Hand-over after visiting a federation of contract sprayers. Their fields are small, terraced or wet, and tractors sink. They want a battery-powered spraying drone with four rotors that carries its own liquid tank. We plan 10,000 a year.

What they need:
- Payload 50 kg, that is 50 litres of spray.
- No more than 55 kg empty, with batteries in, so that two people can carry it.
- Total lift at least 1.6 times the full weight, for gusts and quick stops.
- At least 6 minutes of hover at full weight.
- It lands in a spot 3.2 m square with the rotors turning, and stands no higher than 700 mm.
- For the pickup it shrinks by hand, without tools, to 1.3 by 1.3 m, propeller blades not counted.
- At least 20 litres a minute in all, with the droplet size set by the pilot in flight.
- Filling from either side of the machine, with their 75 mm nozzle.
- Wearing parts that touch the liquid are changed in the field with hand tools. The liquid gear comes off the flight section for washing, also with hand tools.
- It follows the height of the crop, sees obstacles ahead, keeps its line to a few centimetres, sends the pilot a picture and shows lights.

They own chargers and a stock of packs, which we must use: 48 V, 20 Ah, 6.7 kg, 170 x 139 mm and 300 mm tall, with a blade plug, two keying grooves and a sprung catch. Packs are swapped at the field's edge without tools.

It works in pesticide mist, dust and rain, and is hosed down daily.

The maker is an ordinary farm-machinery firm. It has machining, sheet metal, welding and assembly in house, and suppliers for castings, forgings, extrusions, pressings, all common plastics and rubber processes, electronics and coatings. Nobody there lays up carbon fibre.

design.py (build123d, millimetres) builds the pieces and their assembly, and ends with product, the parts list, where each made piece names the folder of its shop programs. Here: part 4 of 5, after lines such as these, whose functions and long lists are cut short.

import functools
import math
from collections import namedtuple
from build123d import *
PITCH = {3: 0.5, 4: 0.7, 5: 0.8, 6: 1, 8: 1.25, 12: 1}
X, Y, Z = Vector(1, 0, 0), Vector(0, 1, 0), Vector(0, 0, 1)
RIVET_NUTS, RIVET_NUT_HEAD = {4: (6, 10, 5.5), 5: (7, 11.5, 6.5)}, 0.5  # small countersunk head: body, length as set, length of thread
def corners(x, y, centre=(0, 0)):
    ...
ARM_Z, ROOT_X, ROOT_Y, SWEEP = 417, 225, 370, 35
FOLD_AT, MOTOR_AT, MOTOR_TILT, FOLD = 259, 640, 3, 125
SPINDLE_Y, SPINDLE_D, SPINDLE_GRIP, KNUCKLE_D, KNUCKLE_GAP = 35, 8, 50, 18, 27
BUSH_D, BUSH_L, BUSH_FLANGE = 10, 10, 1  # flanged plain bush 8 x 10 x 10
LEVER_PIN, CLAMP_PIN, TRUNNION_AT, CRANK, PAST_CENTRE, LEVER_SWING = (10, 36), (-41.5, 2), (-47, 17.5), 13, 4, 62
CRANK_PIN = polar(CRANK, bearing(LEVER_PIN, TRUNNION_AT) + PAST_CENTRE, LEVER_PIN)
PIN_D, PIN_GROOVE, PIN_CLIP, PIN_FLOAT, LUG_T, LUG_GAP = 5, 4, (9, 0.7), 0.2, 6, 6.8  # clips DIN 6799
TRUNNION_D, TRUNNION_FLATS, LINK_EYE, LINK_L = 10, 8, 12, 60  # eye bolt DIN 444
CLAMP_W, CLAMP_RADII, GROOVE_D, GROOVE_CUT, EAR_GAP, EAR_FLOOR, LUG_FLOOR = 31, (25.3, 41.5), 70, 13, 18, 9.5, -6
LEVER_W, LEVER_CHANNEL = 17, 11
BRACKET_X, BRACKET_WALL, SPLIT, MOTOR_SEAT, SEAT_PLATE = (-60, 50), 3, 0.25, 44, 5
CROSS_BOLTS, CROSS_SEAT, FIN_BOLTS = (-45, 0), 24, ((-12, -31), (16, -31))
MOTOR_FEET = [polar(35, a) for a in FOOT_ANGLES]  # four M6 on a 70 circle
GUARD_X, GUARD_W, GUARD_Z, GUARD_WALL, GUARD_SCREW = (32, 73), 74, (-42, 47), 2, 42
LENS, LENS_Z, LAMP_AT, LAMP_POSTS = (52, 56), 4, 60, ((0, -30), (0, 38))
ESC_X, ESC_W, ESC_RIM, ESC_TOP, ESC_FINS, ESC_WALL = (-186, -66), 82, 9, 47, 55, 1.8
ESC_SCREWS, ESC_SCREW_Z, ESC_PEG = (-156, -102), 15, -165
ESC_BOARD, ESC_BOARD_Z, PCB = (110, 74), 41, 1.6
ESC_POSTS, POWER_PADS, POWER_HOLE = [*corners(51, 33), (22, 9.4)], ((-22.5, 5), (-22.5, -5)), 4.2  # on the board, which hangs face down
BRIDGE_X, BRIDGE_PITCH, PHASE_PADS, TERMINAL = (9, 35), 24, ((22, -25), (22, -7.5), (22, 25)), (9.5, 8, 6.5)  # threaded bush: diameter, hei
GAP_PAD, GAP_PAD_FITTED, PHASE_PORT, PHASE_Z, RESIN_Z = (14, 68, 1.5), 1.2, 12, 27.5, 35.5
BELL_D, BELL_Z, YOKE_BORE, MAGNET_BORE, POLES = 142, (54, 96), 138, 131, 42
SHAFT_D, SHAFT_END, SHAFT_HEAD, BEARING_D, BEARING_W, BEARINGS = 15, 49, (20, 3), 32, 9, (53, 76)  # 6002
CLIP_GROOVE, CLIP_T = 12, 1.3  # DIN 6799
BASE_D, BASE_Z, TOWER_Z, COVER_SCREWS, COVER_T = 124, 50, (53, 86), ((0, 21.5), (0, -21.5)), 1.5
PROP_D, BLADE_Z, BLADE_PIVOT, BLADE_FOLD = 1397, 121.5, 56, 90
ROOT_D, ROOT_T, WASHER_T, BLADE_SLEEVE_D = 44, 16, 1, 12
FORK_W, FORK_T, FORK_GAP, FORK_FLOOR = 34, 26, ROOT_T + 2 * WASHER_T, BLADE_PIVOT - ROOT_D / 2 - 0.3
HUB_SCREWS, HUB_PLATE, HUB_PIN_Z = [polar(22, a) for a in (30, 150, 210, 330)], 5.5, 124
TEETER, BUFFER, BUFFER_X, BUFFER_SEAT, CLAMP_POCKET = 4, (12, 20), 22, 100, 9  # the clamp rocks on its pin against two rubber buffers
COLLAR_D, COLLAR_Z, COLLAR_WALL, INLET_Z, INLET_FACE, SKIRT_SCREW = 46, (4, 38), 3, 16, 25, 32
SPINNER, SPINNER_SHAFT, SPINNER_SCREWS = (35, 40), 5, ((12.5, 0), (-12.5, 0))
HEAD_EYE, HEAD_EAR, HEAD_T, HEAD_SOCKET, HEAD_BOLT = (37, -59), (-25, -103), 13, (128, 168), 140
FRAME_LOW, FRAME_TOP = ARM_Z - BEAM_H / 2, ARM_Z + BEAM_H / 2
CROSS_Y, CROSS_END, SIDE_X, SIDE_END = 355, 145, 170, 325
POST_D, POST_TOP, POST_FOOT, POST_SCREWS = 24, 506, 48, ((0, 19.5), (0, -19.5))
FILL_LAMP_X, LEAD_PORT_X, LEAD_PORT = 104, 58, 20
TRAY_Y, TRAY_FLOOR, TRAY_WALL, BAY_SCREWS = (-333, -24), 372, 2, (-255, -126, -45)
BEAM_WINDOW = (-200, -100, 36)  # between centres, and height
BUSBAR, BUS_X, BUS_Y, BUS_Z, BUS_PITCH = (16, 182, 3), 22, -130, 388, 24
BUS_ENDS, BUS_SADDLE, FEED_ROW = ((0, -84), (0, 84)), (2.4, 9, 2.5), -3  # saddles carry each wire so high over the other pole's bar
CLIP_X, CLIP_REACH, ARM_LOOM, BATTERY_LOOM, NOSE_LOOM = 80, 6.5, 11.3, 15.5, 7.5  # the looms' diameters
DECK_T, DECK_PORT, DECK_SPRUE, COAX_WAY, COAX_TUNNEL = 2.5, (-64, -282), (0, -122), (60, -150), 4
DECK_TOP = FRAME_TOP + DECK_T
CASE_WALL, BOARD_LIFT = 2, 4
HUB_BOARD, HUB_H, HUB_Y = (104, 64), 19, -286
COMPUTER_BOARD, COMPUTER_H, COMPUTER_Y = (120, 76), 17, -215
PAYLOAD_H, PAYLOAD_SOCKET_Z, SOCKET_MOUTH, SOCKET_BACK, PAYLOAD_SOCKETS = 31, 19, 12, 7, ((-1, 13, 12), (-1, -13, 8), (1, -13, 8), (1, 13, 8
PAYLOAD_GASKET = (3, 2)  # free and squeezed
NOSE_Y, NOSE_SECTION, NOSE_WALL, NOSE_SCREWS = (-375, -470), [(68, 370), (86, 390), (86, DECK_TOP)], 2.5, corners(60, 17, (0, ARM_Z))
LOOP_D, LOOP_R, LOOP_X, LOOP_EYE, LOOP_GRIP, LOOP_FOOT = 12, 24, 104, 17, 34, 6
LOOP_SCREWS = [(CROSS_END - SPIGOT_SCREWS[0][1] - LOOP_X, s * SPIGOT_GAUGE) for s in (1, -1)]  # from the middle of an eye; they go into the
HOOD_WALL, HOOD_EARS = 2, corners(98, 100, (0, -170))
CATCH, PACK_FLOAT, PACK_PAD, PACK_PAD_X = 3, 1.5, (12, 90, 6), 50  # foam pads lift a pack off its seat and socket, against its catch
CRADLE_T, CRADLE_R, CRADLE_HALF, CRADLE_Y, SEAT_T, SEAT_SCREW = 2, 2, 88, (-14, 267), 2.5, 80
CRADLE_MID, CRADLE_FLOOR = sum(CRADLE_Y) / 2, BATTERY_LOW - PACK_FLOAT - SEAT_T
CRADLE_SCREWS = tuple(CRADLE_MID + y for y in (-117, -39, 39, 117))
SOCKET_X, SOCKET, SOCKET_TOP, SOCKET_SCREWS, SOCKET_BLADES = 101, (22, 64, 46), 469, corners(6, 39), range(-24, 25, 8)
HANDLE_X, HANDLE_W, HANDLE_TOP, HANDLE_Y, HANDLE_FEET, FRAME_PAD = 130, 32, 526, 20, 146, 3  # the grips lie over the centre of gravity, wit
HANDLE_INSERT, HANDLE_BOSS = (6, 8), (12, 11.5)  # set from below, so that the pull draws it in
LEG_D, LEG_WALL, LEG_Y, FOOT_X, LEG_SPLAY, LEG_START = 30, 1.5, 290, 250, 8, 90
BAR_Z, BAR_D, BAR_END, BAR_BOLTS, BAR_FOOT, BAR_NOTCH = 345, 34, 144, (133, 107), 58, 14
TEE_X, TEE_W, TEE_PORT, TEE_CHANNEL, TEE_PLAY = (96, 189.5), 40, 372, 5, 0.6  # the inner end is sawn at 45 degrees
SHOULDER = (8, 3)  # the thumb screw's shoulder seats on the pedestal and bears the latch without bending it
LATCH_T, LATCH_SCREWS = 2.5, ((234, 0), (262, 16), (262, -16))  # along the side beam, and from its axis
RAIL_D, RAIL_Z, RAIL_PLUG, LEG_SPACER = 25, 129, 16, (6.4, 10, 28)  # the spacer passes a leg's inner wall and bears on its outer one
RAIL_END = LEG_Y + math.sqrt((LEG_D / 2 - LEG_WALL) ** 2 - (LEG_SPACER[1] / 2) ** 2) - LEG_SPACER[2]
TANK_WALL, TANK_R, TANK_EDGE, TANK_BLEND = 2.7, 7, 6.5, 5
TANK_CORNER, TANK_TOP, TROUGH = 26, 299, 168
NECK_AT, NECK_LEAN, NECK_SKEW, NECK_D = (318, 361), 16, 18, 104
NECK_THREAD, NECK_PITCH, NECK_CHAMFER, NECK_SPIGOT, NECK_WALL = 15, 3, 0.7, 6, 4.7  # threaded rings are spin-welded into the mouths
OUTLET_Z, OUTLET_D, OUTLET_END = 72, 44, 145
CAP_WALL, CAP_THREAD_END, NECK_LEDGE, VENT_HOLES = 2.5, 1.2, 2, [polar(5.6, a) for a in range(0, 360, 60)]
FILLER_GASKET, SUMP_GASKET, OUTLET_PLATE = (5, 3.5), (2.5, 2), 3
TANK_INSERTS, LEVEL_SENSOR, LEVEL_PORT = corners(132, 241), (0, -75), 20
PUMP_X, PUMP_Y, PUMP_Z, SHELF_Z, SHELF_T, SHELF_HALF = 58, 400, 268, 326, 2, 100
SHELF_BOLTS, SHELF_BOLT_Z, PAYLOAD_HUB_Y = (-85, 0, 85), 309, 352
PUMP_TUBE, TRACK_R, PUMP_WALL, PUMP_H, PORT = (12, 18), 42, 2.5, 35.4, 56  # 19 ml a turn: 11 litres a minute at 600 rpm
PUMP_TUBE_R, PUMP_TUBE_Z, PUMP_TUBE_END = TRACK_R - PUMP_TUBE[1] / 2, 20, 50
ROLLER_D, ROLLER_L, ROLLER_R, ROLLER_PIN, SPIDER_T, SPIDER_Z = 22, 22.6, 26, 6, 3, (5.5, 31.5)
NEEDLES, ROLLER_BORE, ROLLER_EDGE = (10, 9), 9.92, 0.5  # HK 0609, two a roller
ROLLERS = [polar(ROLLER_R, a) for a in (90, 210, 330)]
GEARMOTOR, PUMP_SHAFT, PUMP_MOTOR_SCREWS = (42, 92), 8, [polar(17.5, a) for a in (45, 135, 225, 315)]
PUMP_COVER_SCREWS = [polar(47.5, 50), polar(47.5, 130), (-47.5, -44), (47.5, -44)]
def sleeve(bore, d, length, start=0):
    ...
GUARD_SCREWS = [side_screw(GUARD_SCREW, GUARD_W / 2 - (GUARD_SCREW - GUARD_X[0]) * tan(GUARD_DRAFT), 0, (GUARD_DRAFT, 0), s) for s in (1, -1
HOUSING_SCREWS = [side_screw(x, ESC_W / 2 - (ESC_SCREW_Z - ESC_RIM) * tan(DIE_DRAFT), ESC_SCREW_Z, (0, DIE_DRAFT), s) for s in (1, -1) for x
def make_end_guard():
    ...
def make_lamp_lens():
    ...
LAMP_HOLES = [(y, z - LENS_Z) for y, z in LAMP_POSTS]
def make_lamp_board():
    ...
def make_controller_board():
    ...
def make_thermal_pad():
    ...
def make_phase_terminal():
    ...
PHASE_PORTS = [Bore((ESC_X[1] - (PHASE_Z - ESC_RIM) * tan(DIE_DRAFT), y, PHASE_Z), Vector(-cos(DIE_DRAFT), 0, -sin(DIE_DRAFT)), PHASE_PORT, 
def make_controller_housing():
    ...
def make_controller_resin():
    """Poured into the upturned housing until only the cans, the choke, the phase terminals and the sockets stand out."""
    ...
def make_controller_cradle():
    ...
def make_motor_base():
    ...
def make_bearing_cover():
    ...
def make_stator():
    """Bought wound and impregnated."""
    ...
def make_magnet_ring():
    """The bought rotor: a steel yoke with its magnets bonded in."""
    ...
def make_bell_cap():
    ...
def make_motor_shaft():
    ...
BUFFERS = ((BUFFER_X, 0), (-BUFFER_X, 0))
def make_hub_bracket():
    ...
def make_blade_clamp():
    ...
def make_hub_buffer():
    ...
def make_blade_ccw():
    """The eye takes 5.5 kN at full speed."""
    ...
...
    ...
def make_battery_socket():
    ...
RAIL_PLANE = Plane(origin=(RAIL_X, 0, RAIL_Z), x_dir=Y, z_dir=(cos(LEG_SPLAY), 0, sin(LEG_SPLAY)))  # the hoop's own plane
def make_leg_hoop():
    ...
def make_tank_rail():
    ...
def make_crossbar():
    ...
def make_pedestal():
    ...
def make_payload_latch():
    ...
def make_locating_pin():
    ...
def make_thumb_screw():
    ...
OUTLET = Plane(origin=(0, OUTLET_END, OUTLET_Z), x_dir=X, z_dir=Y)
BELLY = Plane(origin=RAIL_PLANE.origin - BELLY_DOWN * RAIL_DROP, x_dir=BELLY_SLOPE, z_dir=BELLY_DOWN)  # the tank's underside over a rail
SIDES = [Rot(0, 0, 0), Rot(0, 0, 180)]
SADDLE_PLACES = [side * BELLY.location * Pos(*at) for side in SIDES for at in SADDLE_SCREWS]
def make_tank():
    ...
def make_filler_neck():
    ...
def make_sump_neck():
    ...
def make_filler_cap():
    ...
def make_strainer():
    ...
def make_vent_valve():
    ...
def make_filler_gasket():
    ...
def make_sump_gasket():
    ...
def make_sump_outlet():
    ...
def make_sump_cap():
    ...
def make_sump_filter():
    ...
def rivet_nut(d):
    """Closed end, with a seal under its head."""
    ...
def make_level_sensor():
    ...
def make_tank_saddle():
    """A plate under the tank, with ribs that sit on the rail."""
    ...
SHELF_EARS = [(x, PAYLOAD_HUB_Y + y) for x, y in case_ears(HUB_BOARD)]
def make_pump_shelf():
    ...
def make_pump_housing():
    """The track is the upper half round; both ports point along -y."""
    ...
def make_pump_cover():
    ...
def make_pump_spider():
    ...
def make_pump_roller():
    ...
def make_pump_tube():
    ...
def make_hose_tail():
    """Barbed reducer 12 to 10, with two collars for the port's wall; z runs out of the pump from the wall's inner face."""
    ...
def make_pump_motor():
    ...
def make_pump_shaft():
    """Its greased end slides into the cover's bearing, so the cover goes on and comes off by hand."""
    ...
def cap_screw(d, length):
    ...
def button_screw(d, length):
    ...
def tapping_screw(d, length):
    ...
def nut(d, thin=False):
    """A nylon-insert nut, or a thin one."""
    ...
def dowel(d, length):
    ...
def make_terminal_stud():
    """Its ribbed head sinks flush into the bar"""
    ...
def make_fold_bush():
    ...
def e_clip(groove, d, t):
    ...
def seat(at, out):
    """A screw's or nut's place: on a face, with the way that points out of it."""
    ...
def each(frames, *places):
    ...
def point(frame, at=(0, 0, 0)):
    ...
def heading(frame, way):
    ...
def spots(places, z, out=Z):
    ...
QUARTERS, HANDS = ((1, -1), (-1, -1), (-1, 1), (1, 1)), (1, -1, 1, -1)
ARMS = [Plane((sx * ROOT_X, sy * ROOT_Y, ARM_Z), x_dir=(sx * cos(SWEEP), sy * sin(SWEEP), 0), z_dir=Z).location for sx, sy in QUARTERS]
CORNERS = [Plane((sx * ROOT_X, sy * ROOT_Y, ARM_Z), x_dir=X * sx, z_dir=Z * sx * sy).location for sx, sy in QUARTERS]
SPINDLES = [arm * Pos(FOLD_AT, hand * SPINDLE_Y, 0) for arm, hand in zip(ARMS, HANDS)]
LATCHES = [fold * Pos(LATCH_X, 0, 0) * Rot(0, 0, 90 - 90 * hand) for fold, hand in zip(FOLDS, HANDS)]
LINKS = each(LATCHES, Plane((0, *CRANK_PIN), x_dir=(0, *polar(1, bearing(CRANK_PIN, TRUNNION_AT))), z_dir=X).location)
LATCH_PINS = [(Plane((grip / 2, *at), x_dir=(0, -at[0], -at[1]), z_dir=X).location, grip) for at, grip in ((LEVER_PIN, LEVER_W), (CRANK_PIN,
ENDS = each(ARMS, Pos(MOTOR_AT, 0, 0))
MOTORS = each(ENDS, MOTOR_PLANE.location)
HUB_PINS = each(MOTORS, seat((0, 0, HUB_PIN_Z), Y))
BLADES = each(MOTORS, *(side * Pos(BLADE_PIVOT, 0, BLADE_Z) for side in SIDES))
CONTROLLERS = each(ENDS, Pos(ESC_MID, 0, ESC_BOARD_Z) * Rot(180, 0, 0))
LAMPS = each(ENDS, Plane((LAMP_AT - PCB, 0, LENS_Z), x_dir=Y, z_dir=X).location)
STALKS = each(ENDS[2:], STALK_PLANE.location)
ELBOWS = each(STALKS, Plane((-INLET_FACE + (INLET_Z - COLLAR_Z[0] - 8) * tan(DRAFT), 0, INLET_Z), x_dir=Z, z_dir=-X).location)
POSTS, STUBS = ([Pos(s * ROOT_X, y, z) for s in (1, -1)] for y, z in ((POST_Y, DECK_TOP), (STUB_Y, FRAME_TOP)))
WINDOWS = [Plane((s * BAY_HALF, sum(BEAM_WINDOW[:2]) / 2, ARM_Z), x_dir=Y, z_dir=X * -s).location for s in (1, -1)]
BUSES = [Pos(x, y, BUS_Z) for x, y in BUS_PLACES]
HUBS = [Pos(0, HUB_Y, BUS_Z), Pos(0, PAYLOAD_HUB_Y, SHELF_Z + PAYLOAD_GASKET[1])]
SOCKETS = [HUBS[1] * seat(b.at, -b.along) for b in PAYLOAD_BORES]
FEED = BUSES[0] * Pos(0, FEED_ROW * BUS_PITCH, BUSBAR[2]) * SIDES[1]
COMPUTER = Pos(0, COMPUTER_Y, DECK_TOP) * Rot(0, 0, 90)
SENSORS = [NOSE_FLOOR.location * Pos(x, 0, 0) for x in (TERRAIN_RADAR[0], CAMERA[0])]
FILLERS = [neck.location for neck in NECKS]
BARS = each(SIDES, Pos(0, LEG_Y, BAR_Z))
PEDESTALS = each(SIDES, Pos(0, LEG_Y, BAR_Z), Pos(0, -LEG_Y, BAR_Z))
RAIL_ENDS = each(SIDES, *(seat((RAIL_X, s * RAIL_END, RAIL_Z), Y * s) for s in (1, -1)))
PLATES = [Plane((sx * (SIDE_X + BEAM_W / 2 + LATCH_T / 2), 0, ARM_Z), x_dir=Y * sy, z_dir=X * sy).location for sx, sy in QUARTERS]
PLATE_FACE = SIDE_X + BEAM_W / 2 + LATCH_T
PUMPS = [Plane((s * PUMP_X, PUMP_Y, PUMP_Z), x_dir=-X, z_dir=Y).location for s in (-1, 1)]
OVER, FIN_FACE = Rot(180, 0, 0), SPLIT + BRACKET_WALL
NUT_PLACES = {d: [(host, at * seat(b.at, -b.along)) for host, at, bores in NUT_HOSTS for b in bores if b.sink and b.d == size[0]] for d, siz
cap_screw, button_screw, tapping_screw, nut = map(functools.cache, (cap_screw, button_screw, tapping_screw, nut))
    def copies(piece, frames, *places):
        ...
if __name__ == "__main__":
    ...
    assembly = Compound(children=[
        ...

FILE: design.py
        *copies(cap_screw(5, 55), ENDS, *(seat((x, CROSS_SEAT, 0), Y) for x in CROSS_BOLTS)),  # Cross bolt
        *copies(nut(5), ENDS, *(seat((x, -CROSS_SEAT, 0), -Y) for x in CROSS_BOLTS)),  # Cross nut
        *copies(cap_screw(4, 12), ENDS[:2], *(seat((x, FIN_FACE, z), Y) for x, z in FIN_BOLTS)),  # Fin bolt
        *copies(nut(4), ENDS[:2], *(seat((x, -FIN_FACE, z), -Y) for x, z in FIN_BOLTS)),  # Fin nut
        *copies(make_end_guard(), ENDS),  # End guard
        *copies(button_screw(4, 8), ENDS, *(seat(at, -along) for at, along in GUARD_SCREWS)),  # Guard screw
        *copies(make_lamp_lens(), LAMPS, Pos(0, 0, GUARD_X[1] - GUARD_WALL - LAMP_AT + PCB)),  # Lamp lens
        *copies(make_lamp_board(), LAMPS),  # Lamp board
        *copies(tapping_screw(2.9, 9.5), LAMPS, *spots(LAMP_HOLES, 0, -Z)),  # Lamp screw
        *copies(make_controller_housing(), ENDS),  # Controller housing
        *copies(make_controller_cradle(), ENDS),  # Controller cradle
        *copies(make_controller_board(), CONTROLLERS),  # Controller board
        *copies(make_thermal_pad(), CONTROLLERS, *(Pos(x, 0, 0) for x in BRIDGE_X)),  # Thermal pad
        *copies(make_phase_terminal(), CONTROLLERS, *spots(PHASE_PADS, PCB)),  # Phase terminal
        *copies(cap_screw(5, 8), CONTROLLERS, *spots(PHASE_PADS, PCB + TERMINAL[1])),  # Phase screw
        *copies(grommet(PHASE_PORT, wall=ESC_WALL, lip=3), ENDS, *(seat(b.at, -b.along) for b in PHASE_PORTS)),  # Phase grommet
        *copies(make_controller_resin(), ENDS),  # Controller resin
        *copies(button_screw(3, 8), CONTROLLERS, *spots(ESC_POSTS, PCB)),  # Controller board screw
        *copies(tapping_screw(2.9, 9.5), ENDS, *(seat(at, -along) for at, along in HOUSING_SCREWS)),  # Housing screw
        *copies(cap_screw(4, 14), ENDS, seat((ESC_PEG, 0, -25), -Z)),  # Cradle peg screw
        # lift motors
        *copies(make_motor_base(), MOTORS),  # Motor base
        *copies(cap_screw(6, 14), MOTORS, *spots(MOTOR_FEET, MOTOR_SEAT - SEAT_PLATE, -Z)),  # Motor screw
        *copies(make_stator(), MOTORS),  # Stator
        *copies(make_magnet_ring(), MOTORS),  # Magnet ring
        *copies(make_bell_cap(), MOTORS),  # Bell cap
        *copies(make_motor_shaft(), MOTORS),  # Motor shaft
        *copies(sleeve(21, BEARING_D, BEARING_W), MOTORS, *(Pos(0, 0, z) for z in BEARINGS)),  # Motor bearing outer ring
        *copies(sleeve(SHAFT_D, 20.4, BEARING_W), MOTORS, *(Pos(0, 0, z) for z in BEARINGS)),  # Motor bearing inner ring
        *copies(sleeve(SHAFT_D + 0.3, 20.4, TOWER_Z[1] - BEARINGS[1] - BEARING_W), MOTORS, Pos(0, 0, BEARINGS[1] + BEARING_W)),  # Wave washer
        *copies(e_clip(CLIP_GROOVE, 23, CLIP_T), MOTORS, Pos(0, 0, BEARINGS[0] - CLIP_T)),  # Circlip
        *copies(make_bearing_cover(), MOTORS),  # Bearing cover
        *copies(button_screw(3, 6), MOTORS, *spots(COVER_SCREWS, TOWER_Z[0] - COVER_T, -Z)),  # Bearing cover screw
        # propellers
        *copies(make_hub_bracket(), MOTORS),  # Hub bracket
        *copies(cap_screw(5, 14), MOTORS, *spots(HUB_SCREWS, BELL_Z[1] + HUB_PLATE)),  # Hub screw
        *copies(make_blade_clamp(), MOTORS, Pos(0, 0, BLADE_Z)),  # Blade clamp
        *copies(make_fold_bush(), HUB_PINS, *(seat((0, 0, s * (FORK_W / 2 + BUSH_FLANGE)), Z * s) for s in (1, -1))),  # Teeter bush
        *copies(make_hub_buffer(), MOTORS, *spots(BUFFERS, BUFFER_SEAT)),  # Hub buffer
        *copies(make_blade_ccw(), BLADES[0:2] + BLADES[4:6]),  # Blade CCW
        *copies(make_blade_cw(), BLADES[2:4] + BLADES[6:8]),  # Blade CW
        *copies(make_blade_washer(), BLADES, Pos(0, 0, ROOT_T / 2), Pos(0, 0, -FORK_GAP / 2)),  # Blade washer
        *copies(sleeve(SPINDLE_D + 0.05, BLADE_SLEEVE_D, FORK_GAP - 0.2, -FORK_GAP / 2), BLADES),  # Blade sleeve
        *copies(button_screw(8, 30), BLADES, Pos(0, 0, FORK_T / 2)),  # Blade bolt
        *copies(nut(8, True), BLADES, seat((0, 0, -FORK_T / 2), -Z)),  # Blade nut
        # atomisers
        *copies(make_stalk_head_left(), ENDS[2:]),  # Stalk head left
        *copies(make_stalk_head_right(), ENDS[2:]),  # Stalk head right
        *copies(button_screw(4, 35), ENDS[2:], *(seat((x, HEAD_T, z), Y) for x, z in FIN_BOLTS)),  # Head bolt
        *copies(button_screw(4, 45), ENDS[2:], seat((STALK_BOLT[0], HEAD_SEAT, STALK_BOLT[1]), Y)),  # Stalk bolt
        *copies(button_screw(4, 16), ENDS[2:], seat((HEAD_EAR[0], EAR_T, HEAD_EAR[1]), Y)),  # Ear bolt
        *copies(nut(4), ENDS[2:], *(seat((x, -y, z), -Y) for (x, z), y in zip((*FIN_BOLTS, STALK_BOLT, HEAD_EAR), (HEAD_T, HEAD_T, HEAD_SEAT, EAR_T)))),  # Head nut
        *copies(make_stalk(), STALKS),  # Stalk
        *copies(make_feed_collar(), STALKS),  # Feed collar
        *copies(button_screw(3, 8), STALKS, *(seat(at, -along) for at, along in SKIRT_SCREWS)),  # Collar screw
        *copies(make_atomiser_motor(), STALKS),  # Atomiser motor
        *copies(make_atomiser_shaft(), STALKS),  # Atomiser shaft
        *copies(button_screw(3, 8), STALKS, *spots(SPINNER_SCREWS, COLLAR_Z[1] - COLLAR_WALL, -Z)),  # Atomiser motor screw
        *copies(make_spray_disc(), STALKS),  # Spray disc
        *copies(cap_screw(3, 8), STALKS, seat((0, 0, -4), -Z)),  # Disc screw
        *copies(make_valve_elbow(), ELBOWS),  # Valve elbow
        # centre bay
        Location() * make_centre_tray(),  # Centre tray-1
        *copies(button_screw(4, 12), spots([(s * SIDE_X, y) for s in (1, -1) for y in BAY_SCREWS], FRAME_LOW - TRAY_WALL, -Z)),  # Tray screw
        *copies(make_busbar(), BUSES),  # Busbar
        *copies(tapping_screw(4.2, 13), BUSES, *spots(BUS_ENDS, BUSBAR[2])),  # Busbar screw
        *copies(make_terminal_stud(), BUSES, *spots(BUS_STUDS, 0)),  # Terminal stud
        FEED * make_feed_fuse(),  # Feed fuse-1
        *copies(nut(5), [FEED * Pos(0, 0, FUSE_TAB), *each(BUSES, *spots(BUS_STUDS, BUSBAR[2]))[1:]]),  # Terminal nut
        HUBS[0] * make_hub_case(),  # Hub case-1
        HUBS[1] * make_payload_case(),  # Payload case-1
        HUBS[1] * Pos(0, 0, -sum(PAYLOAD_GASKET) / 2) * make_payload_gasket(),  # Payload gasket-1
        SOCKETS[0] * panel_socket(12),  # Platform socket-1
        *copies(panel_socket(8), SOCKETS[1:3]),  # Pump socket
        SOCKETS[3] * panel_socket(8),  # Level socket-1
        SOCKETS[0] * seat(Z * -CASE_WALL, -Z) * socket_nut(12),  # Large socket nut-1
        *copies(socket_nut(8), SOCKETS[1:], seat(Z * -CASE_WALL, -Z)),  # Small socket nut
        HUBS[0] * Pos(0, 0, BOARD_LIFT) * make_hub_board(),  # Hub board-1
        HUBS[1] * Pos(0, 0, BOARD_LIFT) * make_payload_board(),  # Payload board-1
        *copies(tapping_screw(2.9, 9.5), HUBS, *spots(case_posts(HUB_BOARD), BOARD_LIFT, -Z)),  # Hub board screw
        *copies(tapping_screw(4.2, 13), [HUBS[0]], *spots(case_ears(HUB_BOARD), 3)),  # Hub case screw
        *copies(grommet(BEAM_WINDOW[2], BEAM_WINDOW[1] - BEAM_WINDOW[0]), WINDOWS),  # Window grommet
        *copies(grommet(LEAD_PORT), spots([(s * LEAD_PORT_X, -CROSS_Y) for s in (1, -1)], FRAME_TOP)),  # Port grommet
        *copies(cable_clip(ARM_LOOM), ARM_CLIPS),  # Arm loom clip
        *copies(cable_clip(BATTERY_LOOM), BATTERY_CLIPS),  # Battery loom clip
        *copies(cable_clip(NOSE_LOOM), NOSE_CLIPS),  # Nose loom clip
        *copies(tapping_screw(4.2, 13), ARM_CLIPS + BATTERY_CLIPS + NOSE_CLIPS, Pos(0, 0, 2)),  # Clip screw
        Location() * make_deck(),  # Deck-1
        *copies(button_screw(4, 12), spots([(s * SIDE_X, y) for s in (1, -1) for y in BAY_SCREWS], DECK_TOP)),  # Deck screw
        COMPUTER * make_computer_case(),  # Computer case-1
        COMPUTER * Pos(0, 0, BOARD_LIFT) * make_computer_board(),  # Computer board-1
        *copies(button_screw(3, 8), [COMPUTER], *spots(case_posts(COMPUTER_BOARD), BOARD_LIFT, -Z)),  # Computer board screw
        *copies(tapping_screw(4.2, 13), spots(COMPUTER_EARS, DECK_TOP + 3)),  # Computer screw
        *copies(make_antenna_post(), POSTS),  # Antenna post
        *copies(make_antenna(), POSTS),  # Antenna
        *copies(tapping_screw(2.9, 9.5), POSTS, *spots(POST_SCREWS, 3)),  # Post screw
        STUBS[0] * make_link_antenna(),  # Video antenna-1
        STUBS[1] * make_link_antenna(),  # Control antenna-1
        *copies(nut(5), STUBS, Pos(0, 0, DECK_T)),  # Antenna nut
        # nose and hood
        Location() * make_nose_frame(),  # Nose frame-1
        *copies(button_screw(5, 14), [seat((x, NOSE_Y[0] - NOSE_WALL, z), -Y) for x, z in NOSE_SCREWS]),  # Nose screw
        Location() * make_radar(),  # Radar-1
        *copies(button_screw(4, 10), [seat(at, -along) for at, along in RADAR_FIXINGS]),  # Radar screw
        SENSORS[0] * make_terrain_radar(),  # Terrain radar-1
        SENSORS[1] * make_camera(),  # Camera-1
        *copies(tapping_screw(2.9, 9.5), SENSORS, *spots([(0, y) for y in SENSOR_EARS], -3, -Z)),  # Sensor screw
        *copies(make_fill_lamp(), [seat((s * FILL_LAMP_X, NOSE_Y[0], ARM_Z), -Y) for s in (1, -1)]),  # Fill lamp
        Location() * make_guard_loop(),  # Guard loop-1
        *copies(make_loop_eye(), LOOP_EYES),  # Loop eye
        *copies(button_screw(5, 16), LOOP_EYES, *spots(LOOP_SCREWS, -LOOP_FOOT, -Z)),  # Loop screw
        Location() * make_hood(),  # Hood-1
        *copies(tapping_screw(4.2, 13), spots(HOOD_EARS, DECK_TOP + 3)),  # Hood screw
        # battery bay
        *copies(make_battery_cradle(), [Pos(0, CRADLE_MID) * side * Pos(0, -CRADLE_MID) for side in SIDES]),  # Battery cradle
        *copies(button_screw(4, 10), [seat((CRADLE_T, y, CRADLE_SEAM_Z), X) for y in CRADLE_SCREWS]),  # Cradle bolt
        *copies(nut(4), [seat((-CRADLE_T, y, CRADLE_SEAM_Z), -X) for y in CRADLE_SCREWS]),  # Cradle nut
        *copies(button_screw(4, 12), spots([(s * SIDE_X, y) for s in (1, -1) for y in CRADLE_SCREWS], FRAME_LOW - CRADLE_T, -Z)),  # Cradle screw
        Pos(0, CRADLE_MID, CRADLE_FLOOR) * make_battery_seat(),  # Battery seat-1
        *copies(tapping_screw(2.9, 9.5), spots([(s * SEAT_SCREW, CRADLE_MID) for s in (1, -1)], CRADLE_FLOOR - CRADLE_T, -Z)),  # Seat screw
        Location() * make_battery_frame(),  # Battery frame-1
        *copies(button_screw(4, 16), spots([(s * SIDE_X, y) for s in (1, -1) for y in CRADLE_SCREWS], FRAME_TOP + 3 + FRAME_PAD)),  # Battery frame screw
        *copies(make_handle(), [Pos(s * HANDLE_X, HANDLE_Y, FRAME_TOP + 3) * side for s, side in zip((1, -1), SIDES)]),  # Handle
        *copies(button_screw(5, 20), spots(HANDLE_FRONT + HANDLE_REAR, FRAME_TOP + 7)),  # Handle bolt
        *copies(sleeve(5, *HANDLE_INSERT, -HANDLE_INSERT[1]), spots(HANDLE_FRONT + HANDLE_REAR, FRAME_TOP - HANDLE_BOSS[1], -Z)),  # Handle insert
        *copies(make_battery_pad(), BATTERY_PLACES, *(Pos(s * PACK_PAD_X, 0, CRADLE_FLOOR) for s in (1, -1))),  # Battery pad

        *copies(make_battery_socket(), BATTERY_PLACES, Pos(SOCKET_X, 0, 0)),  # Battery socket
        *copies(tapping_screw(2.9, 9.5), each(BATTERY_PLACES, Pos(SOCKET_X, 0, 0)), *spots(SOCKET_SCREWS, FRAME_TOP + 6)),  # Socket screw
        *copies(make_battery(), BATTERY_PLACES),  # Battery
        # payload module
        *copies(make_payload_latch(), PLATES),  # Payload latch
        *copies(button_screw(5, 14), [seat((sx * PLATE_FACE, sy * y, ARM_Z + z), X * sx) for sx, sy in QUARTERS for y, z in LATCH_SCREWS]),  # Latch screw
        *copies(make_thumb_screw(), [seat((sx * PLATE_FACE, sy * LEG_Y, TEE_PORT), X * sx) for sx, sy in QUARTERS]),  # Thumb screw
        *copies(make_leg_hoop(), SIDES),  # Leg hoop
        *copies(make_crossbar(), BARS),  # Crossbar
        *copies(make_pedestal(), PEDESTALS),  # Pedestal
        *copies(make_locating_pin(), spots(corners(SIDE_X, LEG_Y), FRAME_LOW - TEE_CHANNEL)),  # Locating pin
        *copies(button_screw(5, 50), BARS, *(seat((s * x, TEE_W / 2, 0), Y) for x in BAR_BOLTS for s in (1, -1))),  # Pedestal bolt
        *copies(nut(5), BARS, *(seat((s * x, -TEE_W / 2, 0), -Y) for x in BAR_BOLTS for s in (1, -1))),  # Leg nut
        *copies(make_tank_rail(), SIDES, RAIL_PLANE.location),  # Tank rail
        *copies(sleeve(6, RAIL_D - 2 * LEG_WALL + 0.08, RAIL_PLUG), RAIL_ENDS, OVER),  # Rail plug
        *copies(sleeve(*LEG_SPACER), RAIL_ENDS),  # Leg spacer
        *copies(button_screw(6, 45), RAIL_ENDS, Pos(0, 0, LEG_Y + LEG_D / 2 - RAIL_END)),  # Rail bolt
        Location() * make_tank(),  # Tank-1
        *copies(make_filler_neck(), FILLERS),  # Filler neck
        OUTLET.location * make_sump_neck(),  # Sump neck-1
        *copies(rivet_nut(5), spots(TANK_INSERTS, TANK_TOP)),  # Top rivet nut
        *copies(button_screw(5, 10), spots(TANK_INSERTS, TANK_TOP + 3)),  # Tank screw
        *copies(make_tank_saddle(), SIDES, BELLY.location),  # Tank saddle
        *copies(rivet_nut(4), SADDLE_PLACES),  # Saddle rivet nut
        *copies(button_screw(4, 10), SADDLE_PLACES, Pos(0, 0, 3.5)),  # Saddle screw
        *copies(make_strainer(), FILLERS),  # Strainer
        *copies(make_filler_gasket(), FILLERS, Pos(0, 0, FILLER_GASKET[1] - FILLER_GASKET[0])),  # Filler gasket
        *copies(make_filler_cap(), FILLERS),  # Filler cap
        *copies(make_vent_valve(), FILLERS, Pos(0, 0, FILLER_GASKET[1] + CAP_WALL)),  # Vent valve
        OUTLET.location * make_sump_filter(),  # Sump filter-1
        OUTLET.location * Pos(0, 0, (SUMP_GASKET[1] - SUMP_GASKET[0]) / 2) * make_sump_gasket(),  # Sump gasket-1
        OUTLET.location * Pos(0, 0, SUMP_GASKET[1]) * make_sump_outlet(),  # Sump outlet-1
        OUTLET.location * make_sump_cap(),  # Sump cap-1
        Pos(*LEVEL_SENSOR, TANK_TOP) * grommet(LEVEL_PORT + 0.4, wall=TANK_WALL),  # Probe seal-1
        Pos(*LEVEL_SENSOR, TANK_TOP + 1.5) * make_level_sensor(),  # Level sensor-1
        # pumps
        Location() * make_pump_shelf(),  # Pump shelf-1
        *copies(button_screw(5, 12), [seat((x, LEG_Y - 1.25, SHELF_BOLT_Z), -Y) for x in SHELF_BOLTS]),  # Shelf bolt
        *copies(nut(5), [seat((x, LEG_Y + 1.25 + SHELF_T, SHELF_BOLT_Z), Y) for x in SHELF_BOLTS]),  # Shelf nut
        *copies(button_screw(4, 16), spots(SHELF_EARS, SHELF_Z + PAYLOAD_GASKET[1] + 3)),  # Payload hub bolt
        *copies(nut(4), spots(SHELF_EARS, SHELF_Z - SHELF_T, -Z)),  # Payload hub nut
        *copies(make_pump_motor(), PUMPS),  # Pump motor
        *copies(make_pump_shaft(), PUMPS),  # Pump shaft
        *copies(make_pump_housing(), PUMPS),  # Pump housing
        *copies(button_screw(4, 12), PUMPS, *spots(PUMP_MOTOR_SCREWS, PUMP_WALL)),  # Pump screw
        *copies(make_pump_spider(), PUMPS, *(Pos(0, 0, z) for z in SPIDER_Z)),  # Pump spider
        *copies(dowel(ROLLER_PIN, 30), PUMPS, *spots(ROLLERS, SPIDER_Z[1] + SPIDER_T, -Z)),  # Roller pin
        *copies(make_pump_roller(), PUMPS, *spots(ROLLERS, PUMP_TUBE_Z - ROLLER_L / 2)),  # Pump roller
        *copies(sleeve(ROLLER_PIN + 0.04, *NEEDLES), each(PUMPS, *spots(ROLLERS, PUMP_TUBE_Z)), *(seat((0, 0, s * (ROLLER_L / 2 - 0.5)), Z * -s) for s in (-1, 1))),  # Needle bearing
        *copies(make_pump_tube(), PUMPS, Pos(0, 0, PUMP_TUBE_Z)),  # Pump tube
        *copies(sleeve(16.6, 17.6, 6), PUMPS, *(seat((s * PUMP_TUBE_R, 1 - PUMP_TUBE_END, PUMP_TUBE_Z), Y) for s in (1, -1))),  # Tube clip
        *copies(make_hose_tail(), PUMPS, *(seat((s * PUMP_TUBE_R, -PORT, PUMP_TUBE_Z), -Y) for s in (1, -1))),  # Hose tail
        *copies(make_pump_cover(), PUMPS, Pos(0, 0, PUMP_H)),  # Pump cover
        *copies(sleeve(11, 16, 5), PUMPS, Pos(0, 0, PUMP_H)),  # Pump bearing outer ring
        *copies(sleeve(PUMP_SHAFT, 10.6, 5), PUMPS, Pos(0, 0, PUMP_H)),  # Pump bearing inner ring
        *copies(tapping_screw(2.9, 9.5), PUMPS, *spots(PUMP_COVER_SCREWS, PUMP_H + PUMP_WALL)),  # Pump cover screw
    ])

    # ------------------------------------------------------------ pieces

    BLACK, RED, ANODISED, PAINTED = "#1d1d1f plastic", "#d8262b plastic", "#1b1b1d anodised", "#202022 paint"
    MADE = {
        ("aluminium 6061-T6", ANODISED): ["Front crossbeam", "Rear crossbeam", "Side beam", "Inner hinge", "Outer hinge", "Hub bracket", "Blade clamp", "Leg hoop", "Crossbar", "Pedestal", "Tank rail",
                                          "Arm clamp", "Loop eye", "Inner hinge mirrored", "Outer hinge mirrored"],
        ("aluminium 7075-T6", "#262628 paint"): ["Inner arm", "Outer arm"],
        ("aluminium 6061-T6", "#b81c22 paint"): ["Guard loop"],
        ("aluminium A380", PAINTED): ["Arm root drilled", "Arm root tapped", "Motor bracket left", "Motor bracket right", "Controller housing", "Motor base", "Bell cap", "Feed collar"],
        ("aluminium A380", "#d8262b paint"): ["Latch lever"],
        ("aluminium A380", "aluminium"): ["Computer case"],
        ("aluminium 5052-H32", ANODISED): ["Battery cradle", "Pump shelf"],
        ("stainless steel 420", "stainless steel"): ["Spindle", "Motor shaft", "Latch trunnion"],
        ("stainless steel 304", "stainless steel"): ["Payload latch", "Pump spider"],
        ("copper", "tin"): ["Busbar"],
        ("PBT-GF30", "#2e2f31 plastic"): ["Blade CCW", "Blade CW"],
        ("PA6-GF30", BLACK): ["Controller cradle", "Bearing cover", "Stalk head left", "Stalk head right", "Stalk", "Deck", "Nose frame", "Battery frame", "Handle", "Battery seat",
                              "Tank saddle", "Pump housing", "Pump cover"],
        ("PA6-GF30 V0", BLACK): ["Centre tray", "Hub case", "Payload case"],
        ("PC-ABS", RED): ["End guard", "Hood"],
        ("ASA", BLACK): ["Antenna post"],
        ("PC", "#8e1218 plastic"): ["Lamp lens"],
        ("acetal (POM)", BLACK): ["Spray disc", "Blade washer"],
        ("acetal (POM)", "white plastic"): ["Pump roller"],
        ("HDPE", "#e9e9e9 plastic"): ["Tank", "Filler neck", "Sump neck"],
        ("PP", BLACK): ["Filler cap"],
        ("PP", "#e9e9e9 plastic"): ["Sump cap", "Sump outlet"],
        ("rubber FKM", "black rubber"): ["Sump gasket"],
        ("foam", "black rubber"): ["Filler gasket", "Payload gasket", "Battery pad"],
        ("FR4", "green"): ["Controller board", "Lamp board", "Hub board", "Payload board", "Computer board"],
    }
    STANDARD = {
        "ISO4762 M3x8": ["Disc screw"], "ISO4762 M4x14": ["Cradle peg screw"], "ISO4762 M4x12": ["Fin bolt"], "ISO4762 M5x8": ["Phase screw"], "ISO4762 M5x14": ["Hub screw"], "ISO4762 M5x25": ["Root bolt"],
        "ISO4762 M5x55": ["Cross bolt"], "ISO4762 M6x14": ["Motor screw"], "ISO7380 M3x6": ["Bearing cover screw"],
        "ISO7380 M3x8": ["Controller board screw", "Atomiser motor screw", "Collar screw", "Computer board screw"],
        "ISO7380 M4x8": ["Guard screw"], "ISO7380 M4x10": ["Radar screw", "Saddle screw", "Cradle bolt"], "ISO7380 M4x12": ["Pump screw", "Tray screw", "Deck screw", "Cradle screw"],
        "ISO7380 M4x16": ["Ear bolt", "Payload hub bolt", "Battery frame screw"], "ISO7380 M4x35": ["Head bolt"], "ISO7380 M4x45": ["Stalk bolt"], "ISO7380 M5x10": ["Beam screw", "Tank screw"],
        "ISO7380 M5x12": ["Shelf bolt"], "ISO7380 M5x14": ["Latch screw", "Nose screw"], "ISO7380 M5x16": ["Loop screw"], "ISO7380 M5x20": ["Handle bolt"],
        "ISO7380 M5x50": ["Pedestal bolt"], "ISO7380 M6x45": ["Rail bolt"], "ISO7380 M8x30": ["Blade bolt"],
        "ISO10511 M4": ["Fin nut", "Head nut", "Payload hub nut", "Cradle nut"], "ISO7040 M5": ["Cross nut", "Leg nut", "Shelf nut", "Terminal nut", "Antenna nut"],
        "ISO7040 M6": ["Spindle nut"], "ISO4035 M5": ["Link nut"], "ISO4035 M8": ["Blade nut"], "INSERT M5x8": ["Handle insert"],
        "TAPPING 2.9x9.5": ["Sensor screw", "Lamp screw", "Hub board screw", "Socket screw", "Pump cover screw", "Seat screw", "Housing screw", "Post screw"],
        "TAPPING 4.2x13": ["Clip screw", "Busbar screw", "Hub case screw", "Computer screw", "Hood screw"],
        "DIN6799 4": ["Pin clip"], "DIN6799 12": ["Circlip"], "ISO7089 M6": ["Spindle washer"],
        "BEARING 6002": ["Motor bearing outer ring", "Motor bearing inner ring"], "BEARING 688": ["Pump bearing outer ring", "Pump bearing inner ring"],
    }

    def thread(d, start, end, male=False, pitch=None):
        return {"male": male, "d": d, "pitch": pitch or PITCH[d], "from": list(start), "to": list(end)}

    def unit(name, grams, finish=BLACK, **more):
        return {"bought": name, "grams": grams, "finish": finish, **more}

    LIFT_MOTOR = "frameless outrunner motor 130 x 27, 36N42P, 78 rpm/V, 48 V 4000 W"
    SPRAY_MOTOR = "sealed brushless motor 35 x 40 with driver, 48 V 300 W, 16000 rpm"  # holds that speed to 5.9 litres a minute, and 8600 rpm at the pump's 11
    PUMP_MOTOR = "sealed brushless planetary gear motor 42 mm, 10:1, with Hall sensors and driver, 48 V 115 W"
    pieces = {name: {"folder": name.lower().replace(" ", "_"), "material": material, "finish": finish} for (material, finish), names in MADE.items() for name in names}
    # Machine screws that have no locknut are bought with a locking patch (DIN 267-28)
    pieces |= {name: {"bought": size} for size, names in STANDARD.items() for name in names}
    for name in ("Disc screw", "Atomiser motor screw", "Collar screw", "Tank screw", "Saddle screw", "Pump screw", "Link nut"):  # wetted by the spray
        pieces[name] |= {"material": "stainless steel 316", "finish": "stainless steel"}
    pieces |= {
        "Stator": unit(LIFT_MOTOR, 900, "copper"), "Magnet ring": unit(LIFT_MOTOR, 440, PAINTED, material="steel"),
        **{f"{name} rivet nut": unit(f"knurled rivet nut M{d}, small countersunk head", d / 3, "zinc steel", threads=[thread(d, (0, 0, threaded - length), (0, 0, -length))])
           for name, (d, (_, length, threaded)) in zip(("Small", "Large"), RIVET_NUTS.items())},
        **{f"{name} sleeve screw": unit("thread-forming screw DIN 7500 M3x6", 0.6, "black steel", threads=[thread(3, (0, 0, 0), (0, 0, -6), True, -PITCH[3])]) for name in ("Inner", "Outer")},
        "Terminal stud": unit("self-clinching flush-head stud M5x12", 1.8, "zinc steel", threads=[thread(5, (0, 0, BUSBAR[2]), (0, 0, 12), True)]),
        "Rail plug": unit("knurled threaded tube insert M6 for tube 25 x 1.5", 15, "aluminium", material="aluminium 6061-T6", threads=[thread(6, (0, 0, 0), (0, 0, RAIL_PLUG))]),
        "Leg spacer": unit("spacer 6.4 x 10 x 28", 10, "stainless steel", material="stainless steel 304"),
        "Wave washer": unit("wave washer 15.3 x 20.4 x 0.3, 1.8 free", 0.3, "stainless steel", material="stainless spring steel 301"),
        "Roller pin": unit("hardened dowel pin ISO 8734 6 x 30", 6.6, "stainless steel", material="stainless steel 420"),
        "Needle bearing": unit("drawn-cup needle bearing HK 0609", 2.5, "steel", material="steel"),
        "Tube clip": unit("stainless hose clip 16.6 x 6", 1.5, "stainless steel", material="stainless steel 304"),
        **{name: unit("flanged polymer plain bearing 8 x 10 x 10", 1, "grey plastic", material="acetal (POM)") for name in ("Fold bush", "Teeter bush")},
        "Latch link": unit("eye bolt DIN 444 LB M5x60, 8.8, zinc flake", 11, "zinc steel", material="bolt steel 23MnB4", threads=[thread(5, (LINK_EYE / 2 + 2, 0, 0), (LINK_L, 0, 0), True)]),
        **{name: unit(f"headed clevis pin with groove {PIN_D} x {grip + 3}, stainless", grip / 5, "stainless steel", material="stainless steel 420") for name, grip in (("Lever pin", LEVER_W), ("Clamp pin", CLAMP_W))},
        "Hub buffer": unit("rubber buffer 12 x 20, 70 Shore A", 2.5, "black rubber", material="rubber EPDM"),
        "Phase terminal": unit("solder-in screw terminal M5, tinned brass, 180 A", 4, "tin", material="brass C360", threads=[thread(5, (0, 0, TERMINAL[1]), (0, 0, -0.8))]),
        "Phase grommet": unit("grommet 12 for 1.8 mm", 0.5, "black rubber", material="rubber EPDM"), "Controller resin": unit("silicone potting compound", 60, "black rubber", material="silicone"),
        "Feed fuse": unit("stud-mounted fuse holder with fuse 10 A 80 V and lead", 14),
        **{name: unit(f"sealed panel socket {kind}, IP67, with leads", d, "nickel", threads=[thread(d, (0, 0, -CASE_WALL), (0, 0, -CASE_WALL - SOCKET_BACK), True, 1)])
           for name, kind, d in (("Platform socket", "M12 power, 4 poles, 12 A", 12), ("Pump socket", "M8, 4 poles, 4 A", 8), ("Level socket", "M8, 3 poles, 4 A", 8))},
        **{name: unit(f"panel nut M{d}x1", d / 8, "nickel", threads=[thread(d, (0, 0, 0), (0, 0, 3), pitch=1)]) for name, d in (("Large socket nut", 12), ("Small socket nut", 8))},
        **{name: unit(f"stud-mounted stub antenna {band}, 12 x 50, with coaxial lead", 12, threads=[thread(5, (0, 0, 1), (0, 0, 12), True)]) for name, band in (("Video antenna", "2.4 GHz"), ("Control antenna", "868 MHz"))},
        "Locating pin": unit("pointed locating pin 12 x 21 with M6 stud, stainless", 14, "stainless steel", threads=[thread(6, (0, 0, 0), (0, 0, -6), True)]),
        "Blade sleeve": unit("hardened and ground steel sleeve 8 x 12 x 17.8", 9, "stainless steel", material="stainless steel 420"),
        "Thermal pad": unit("silicone thermal pad 14 x 68 x 1.5, 6 W/mK", 4.5, "grey rubber", material="silicone"),
        "Atomiser motor": unit(SPRAY_MOTOR, 150, PAINTED, threads=[thread(3, (x, y, COLLAR_Z[1]), (x, y, COLLAR_Z[1] + 7)) for x, y in SPINNER_SCREWS]),
        "Atomiser shaft": unit(SPRAY_MOTOR, 10, "stainless steel", threads=[thread(3, (0, 0, -2), (0, 0, 6))]),
        "Valve elbow": unit("push-in hose elbow M12x1 with one-way valve", 14, material="PP", threads=[thread(12, (0, 0, 0), (0, 0, -7), True)]),
        "Antenna": unit("RTK helix antenna 18 x 41 with coaxial lead", 18),
        "Radar": unit("obstacle radar 12 V 10 W, CAN", 480, "#47484b plastic", threads=[thread(4, at + along * NOSE_WALL, at + along * (NOSE_WALL + 10)) for at, along in RADAR_FIXINGS]),
        "Terrain radar": unit("terrain radar 12 V 2 W, CAN", 95), "Camera": unit("sealed pilot camera 12 V 2 W, H.264 over USB", 60),
        "Fill lamp": unit("sealed LED lamp in a 12 mm push-in silicone grommet, white, 12 V 1 W, with leads", 4, "white plastic", material="silicone"),
        "Window grommet": unit("oblong grommet 136 x 36 for 2 mm", 6, "black rubber", material="rubber EPDM"), "Port grommet": unit("grommet 20 for 2 mm", 1, "black rubber", material="rubber EPDM"),
        **{f"{name} loom clip": unit(f"nylon P-clip {d}", 0.9, material="PA6") for name, d in (("Arm", ARM_LOOM), ("Battery", BATTERY_LOOM), ("Nose", NOSE_LOOM))},
        "Battery": unit("lithium-polymer battery pack 13S 48 V 20 Ah 960 Wh with switch, precharge, fuse, protection and thermistor", 6700, "#38393c plastic", material="PC-ABS"),
        "Battery socket": unit("blade battery socket 60 V 250 A with leads", 70),
        "Thumb screw": unit("knurled shoulder thumb screw M6x13, shoulder 8 x 3, with locking patch, stainless", 27, "stainless steel", threads=[thread(6, (0, 0, -SHOULDER[1]), (0, 0, -16), True)]),
        "Top rivet nut": unit("closed sealing rivet nut M5, stainless", 3, "stainless steel", threads=[thread(5, (0, 0, 1), (0, 0, -10))]),
        "Saddle rivet nut": unit("closed sealing rivet nut M4, stainless", 2, "stainless steel", threads=[thread(4, (0, 0, 1), (0, 0, -10))]),
        "Strainer": unit("filler strainer basket 94", 16, "grey plastic", material="PP"), "Sump filter": unit("suction filter 34 x 75, 50 mesh", 6, "grey plastic", material="PP"),
        "Vent valve": unit("umbrella vent valve 16", 0.5, "black rubber", material="silicone"),
        "Level sensor": unit("liquid level probe 225, 5 V, with lead", 60), "Probe seal": unit("tank grommet 16 x 20", 2, "black rubber", material="rubber FKM"),
        "Pump motor": unit(PUMP_MOTOR, 400, PAINTED, threads=[thread(4, (x, y, -SHELF_T), (x, y, -SHELF_T - 10)) for x, y in PUMP_MOTOR_SCREWS]),
        "Pump shaft": unit(PUMP_MOTOR, 21, "stainless steel"),
        "Pump tube": unit("peristaltic pump tube 12 x 18, chemical-resistant TPV", 29, "#e4d9b4 plastic", material="TPE", tube=PUMP_TUBE[1]),
        "Hose tail": unit("barbed bulkhead hose reducer 12 to 10", 3, "white plastic", material="PP"),
    }
    for name, d in (("Filler", NECK_D), ("Sump", OUTLET_D)):
        pieces[f"{name} neck"]["threads"] = [thread(d, (0, 0, 0), (0, 0, NECK_PITCH / 2 - NECK_THREAD), True, NECK_PITCH)]
        pieces[f"{name} cap"]["threads"] = [thread(d, (0, 0, -11.5), (0, 0, CAP_THREAD_END), pitch=NECK_PITCH)]

    # ------------------------------------------------------------ bodies, joints, joins and order

    def of(name, k=0, count=1):
        """The k-th set of so many copies."""
        return [f"{name}-{k * count + i + 1}" for i in range(count)]

    def sets(k, *names):
        return [copy for name in names for copy in (of(name, k) if isinstance(name, str) else of(name[0], k, name[1]))]

    def put(names, toward=None, travel=30, frame=Location()):
        return {"put": [names] if isinstance(names, str) else names, **({"from": heading(frame, toward), "travel": travel} if toward else {})}

    def slip_in(names, frame, *moves):
        return {"put": names, "path": [[round(move.length * v, 3) for v in heading(frame, move)] for move in moves]}

    def group(name, *steps):
        return {"group": name, "steps": list(steps)}

    def with_nuts(host):
        """A beam or tube with its rivet nuts set, one face at a time."""
        faces = {}
        for name, places in zip(("Small", "Large"), NUT_PLACES.values()):
            for i, (owner, at) in enumerate(places):
                if owner == host:
                    faces.setdefault(tuple(heading(at, Z)), []).append(f"{name} rivet nut-{i + 1}")
        return group(host.lower(), put(host), *(put(nuts, way, 15) for way, nuts in faces.items()))

    def hinge(name, on, frame, axis=Z, **more):
        return {"name": name, "type": "hinge", "on": on, "moves": name, "at": point(frame), "axis": heading(frame, axis), **more}

    bodies, joints, joins, drives, loops, stops, bench_steps, arm_steps, late_steps = {"frame": []}, [], [], [], [], [], [], [], []

    for k, (arm, hand, latch, motor) in enumerate(zip(ARMS, HANDS, LATCHES, MOTORS)):
        n, rear = k + 1, k - 2
        one = lambda name: f"{name}-{n}"
        fold, clamp, lever, link, rotor, teeter = (f"{name} {n}" for name in ("fold", "clamp", "latch", "link", "rotor", "teeter"))
        inner, outer = (f"{half} hinge{' mirrored' * (hand < 0)}-{k // 2 + 1}" for half in ("Inner", "Outer"))
        pins, clips, link_nuts = sets(k, ("Lever pin", 2), "Clamp pin"), of("Pin clip", k, 3), of("Link nut", k, 2)
        blades = of("Blade CCW" if hand > 0 else "Blade CW", k // 2, 2)
        outer_rings, inner_rings = of("Motor bearing outer ring", k, 2), of("Motor bearing inner ring", k, 2)
        lower_bearing, upper_bearing = map(list, zip(outer_rings, inner_rings))
        bodies[fold] = sets(k, "Outer arm", ("Outer sleeve screw", 2), ("Fold bush", 2), "Motor bracket left", "Motor bracket right", ("Cross bolt", 2), ("Cross nut", 2), "End guard",
                            ("Guard screw", 2), "Lamp lens", "Lamp board", ("Lamp screw", 2), "Controller housing", "Controller cradle", "Controller board", ("Thermal pad", 2), ("Controller board screw", 5),
                            ("Phase terminal", 3), ("Phase screw", 3), ("Phase grommet", 3), "Controller resin",
                            ("Housing screw", 4), "Cradle peg screw", "Motor base", ("Motor screw", 4), "Stator", "Bearing cover", ("Bearing cover screw", 2)) + [outer, *outer_rings]
        bodies[fold] += [f"Small rivet nut-{i + 1}" for i, (host, _) in enumerate(NUT_PLACES[4]) if host == one("Outer arm")]
        bodies[clamp], bodies[lever], bodies[link] = [one("Arm clamp"), pins[2], clips[2]], [one("Latch lever"), *pins[:2], *clips[:2]], sets(k, "Latch link", "Latch trunnion") + link_nuts
        bodies[rotor] = (sets(k, "Magnet ring", "Bell cap", "Motor shaft", "Wave washer", "Circlip", "Hub bracket", ("Hub screw", 4), ("Hub buffer", 2)) + inner_rings
                         + sets(k + 4, "Spindle", "Spindle washer", "Spindle nut"))
        bodies[teeter] = sets(k, "Blade clamp", ("Teeter bush", 2), ("Blade washer", 4), ("Blade sleeve", 2), ("Blade bolt", 2), ("Blade nut", 2))
        joints += [hinge(lever, "frame", latch * Pos(0, *LEVER_PIN), -X, range=[0, LEVER_SWING]), hinge(link, lever, latch * Pos(0, *CRANK_PIN), X), hinge(clamp, "frame", latch * Pos(0, *CLAMP_PIN), -X),
                   hinge(fold, "frame", SPINDLES[k], Z * hand, range=[0, FOLD], after={lever: LEVER_SWING}, holds_by=[one("Arm clamp"), outer]),
                   hinge(rotor, fold, motor * Pos(0, 0, BEARINGS[1]), Z * hand),
                   hinge(teeter, rotor, HUB_PINS[k], range=[-TEETER, TEETER], holds_by=[of("Hub buffer", k, 2)[0], one("Blade clamp")])]
        loops.append({"between": [link, clamp], "at": point(latch, (0, *TRUNNION_AT)), "axis": heading(latch, X)})
        stops += [{"joint": fold, "at": 0, "between": [outer, inner]}, {"joint": lever, "at": 0, "between": [one("Latch lever"), one("Latch trunnion")]},
                  {"joint": lever, "at": LEVER_SWING, "between": [one("Latch lever"), inner]}, *({"joint": teeter, "at": s * TEETER, "between": [one("Blade clamp"), one("Hub bracket")]} for s in (1, -1))]
        drives.append({"joint": rotor, "by": [one("Stator"), one("Magnet ring")], "rated": 20, "peak": 30, "speed": 2150 * 6})
        joins += [[one("Inner arm"), inner, "glue"], [one("Outer arm"), outer, "glue"], *([copy, outer, "press"] for copy in of("Fold bush", k, 2))]
        joins += [[one(a), one(b), how] for a, b, how in (
            ("Inner arm", "Arm root drilled", "clamp"), ("Lamp lens", "End guard", "weld"), ("Stator", "Motor base", "glue"), ("Magnet ring", "Bell cap", "glue"), ("Motor shaft", "Bell cap", "press"),
            ("Controller resin", "Controller housing", "glue"))]
        joins += [[copy, one(host), how] for names, host, how in (
            (of("Teeter bush", k, 2), "Blade clamp", "press"), (outer_rings, "Motor base", "press"), (inner_rings, "Motor shaft", "press"), (of("Hub buffer", k, 2), "Hub bracket", "glue"),
            (of("Thermal pad", k, 2), "Controller board", "glue"), (of("Phase terminal", k, 3), "Controller board", "solder")) for copy in names]
        for i, blade in enumerate(blades):
            bodies[f"blade {n}{'ab'[i]}"] = [blade]
            joints.append(hinge(f"blade {n}{'ab'[i]}", teeter, BLADES[2 * k + i], range=[-BLADE_FOLD, BLADE_FOLD], holds_by=[of("Blade washer", 2 * k + i, 2)[0], blade]))

        def on_arm_from(names, toward, travel=30):
            return put(names, toward, travel, arm)

        def on_motor(names, toward, travel=30):
            return put(names, toward, travel, motor)

        def pair(name, toward, travel=20):
            return [on_arm_from(copy, toward * s, travel) for copy, s in zip(of(name, k, 2), (1, -1))]

        def pinned(i):
            return [put(pins[i], X, 40, latch), put(clips[i], -X, 12, latch * LATCH_PINS[i][0])]

        bench_steps += [
            group(link, put(one("Latch link")), put(link_nuts[0], X, 25, LINKS[k])),
            group(clamp, put(one("Arm clamp")), put(one("Latch trunnion"), X, 40, latch), put("@" + link, -X, 30, LINKS[k]), put(link_nuts[1], X, 20, LINKS[k])),
            group(f"corner {n}", put(inner), on_arm_from(one("Inner arm"), -X, 80), *pair("Inner sleeve screw", Z),
                  put(one("Arm root tapped"), -Z, 40, CORNERS[k]), put(one("Arm root drilled"), Z, 40, CORNERS[k]), put(of("Root bolt", k, 4), Z, 45, CORNERS[k]))]
        steps = [
            group(f"bell {n}", put(one("Bell cap")), on_motor(one("Motor shaft"), Z, 60), on_motor(one("Magnet ring"), -Z), on_motor(one("Wave washer"), -Z, 45)),
            # A tube through the empty lower seat backs the upper inner ring and guides the shaft. The lower bearing follows, pushed on both rings, with the shaft's head backed.
            group(f"motor {n}", put(one("Motor base")), on_motor(upper_bearing, Z), on_motor(one("Stator"), Z, 40), on_motor(f"@bell {n}", Z, 50), on_motor(lower_bearing, -Z),
                  on_motor(one("Circlip"), -X, 14), on_motor(one("Bearing cover"), -Z), on_motor(of("Bearing cover screw", k, 2), -Z)),
            group(f"controller {n}", put(one("Controller board")), on_arm_from(of("Phase terminal", k, 3), -Z), on_arm_from(of("Thermal pad", k, 2), Z), on_arm_from(one("Controller housing"), Z, 40),
                  on_arm_from(of("Controller board screw", k, 5), -Z, 45), {"put": of("Controller resin", k), "in_place": "poured"}, on_arm_from(of("Phase grommet", k, 3), X, 10)),
            group(f"guard {n}", put(one("End guard")), on_arm_from(one("Lamp lens"), -X, 50), on_arm_from(one("Lamp board"), -X, 40), on_arm_from(of("Lamp screw", k, 2), -X, 45)),
            group(f"outer arm {n}", put(outer), *pair("Fold bush", Z), on_arm_from(f"@outer arm-{n}", X, 70), *pair("Outer sleeve screw", Z), on_arm_from(one("Motor bracket left"), Y, 40),
                  on_arm_from(one("Motor bracket right"), -Y, 40), on_arm_from(of("Cross bolt", k, 2), Y, 70), on_arm_from(of("Cross nut", k, 2), -Y)),
            on_arm_from(f"@outer arm {n}", X, 40), on_arm_from(one("Spindle"), Z, 70), on_arm_from(one("Spindle washer"), -Z), on_arm_from(one("Spindle nut"), -Z),
            put("@" + clamp, -Y, 70, latch), *pinned(2), put(one("Latch lever"), Z - Y * 0.3, 40, latch), *pinned(0), *pinned(1)]
        if rear < 0:
            bodies[fold] += sets(k, ("Fin bolt", 2), ("Fin nut", 2))
            steps += [on_arm_from(of("Fin bolt", k, 2), Y), on_arm_from(of("Fin nut", k, 2), -Y)]
        else:
            spinner, stalk, part = f"atomiser {rear + 1}", STALKS[rear], lambda name: f"{name}-{rear + 1}"
            bodies[fold] += sets(rear, "Stalk head left", "Stalk head right", ("Head bolt", 2), "Stalk bolt", "Ear bolt", ("Head nut", 4), "Stalk", "Feed collar", ("Collar screw", 2), "Atomiser motor",
                                 ("Atomiser motor screw", 2), "Valve elbow")
            bodies[spinner] = sets(rear, "Atomiser shaft", "Spray disc", "Disc screw")
            joints.append(hinge(spinner, fold, stalk * Pos(0, 0, COLLAR_Z[1] + 10), -Z))  # this way round, the disc's drag tightens its screw
            drives.append({"joint": spinner, "by": sets(rear, "Atomiser motor", "Atomiser shaft"), "rated": 0.18, "peak": 0.4, "speed": 16000 * 6})
            steps += [group(spinner, put(part("Feed collar")), put(sets(rear, "Atomiser motor", "Atomiser shaft"), Z, 50, stalk), put(of("Atomiser motor screw", rear, 2), -Z, 45, stalk),
                            put(part("Valve elbow"), -X, 20, stalk), put(part("Spray disc"), -Z, 20, stalk), put(part("Disc screw"), -Z, 20, stalk), put(part("Stalk"), Z, 60, stalk),
                            *(put(copy, -along, 20, stalk) for copy, (_, along) in zip(of("Collar screw", rear, 2), SKIRT_SCREWS))),
                      on_arm_from(part("Stalk head left"), Y), on_arm_from(f"@{spinner}", -Y, 70), on_arm_from(part("Stalk head right"), -Y),
                      on_arm_from(sets(rear, ("Head bolt", 2), "Stalk bolt", "Ear bolt"), Y, 55), on_arm_from(of("Head nut", rear, 4), -Y)]
        arm_steps += [*steps, on_arm_from(f"@controller {n}", Z, 40), on_motor(f"@motor {n}", Z), *(slip_in(of("Motor screw", 2 * k + i, 2), motor, Z * -18, Y * 25 * s, X * 130) for i, s in enumerate((1, -1))),
                      on_arm_from(of("Phase screw", k, 3), -Z, 65), on_arm_from(f"@guard {n}", X, 40), *(on_arm_from(copy, -along) for copy, (_, along) in zip(of("Guard screw", k, 2), GUARD_SCREWS))]
        late_steps += [on_arm_from(one("Controller cradle"), -Z, 50), on_arm_from(one("Cradle peg screw"), -Z), *(on_arm_from(of("Housing screw", 2 * k + i, 2), -HOUSING_SCREWS[2 * i][1]) for i in (0, 1)),
                       on_motor(one("Hub bracket"), Z), on_motor(of("Hub screw", k, 4), Z, 55), on_motor(of("Hub buffer", k, 2), Z, 40)]
        for i, blade in enumerate(blades):
            washers = of("Blade washer", 2 * k + i, 2)
            late_steps.append(group(f"blade {n}{'ab'[i]}", put(blade), on_motor(of("Blade sleeve", 2 * k + i), Z), on_motor(washers[0], Z), on_motor(washers[1], -Z)))
        late_steps += [group(f"propeller {n}", put(one("Blade clamp")), *pair("Teeter bush", Y), on_motor(f"@blade {n}a", X, 50), on_motor(f"@blade {n}b", -X, 50), on_motor(of("Blade bolt", k, 2), Z, 40),
                             on_motor(of("Blade nut", k, 2), -Z)), on_motor(f"@propeller {n}", Z, 50), on_motor(of("Spindle", k + 4), Y, 70),
                       on_motor(of("Spindle washer", k + 4), -Y), on_motor(of("Spindle nut", k + 4), -Y)]

    pump_steps, cap_steps = [], []
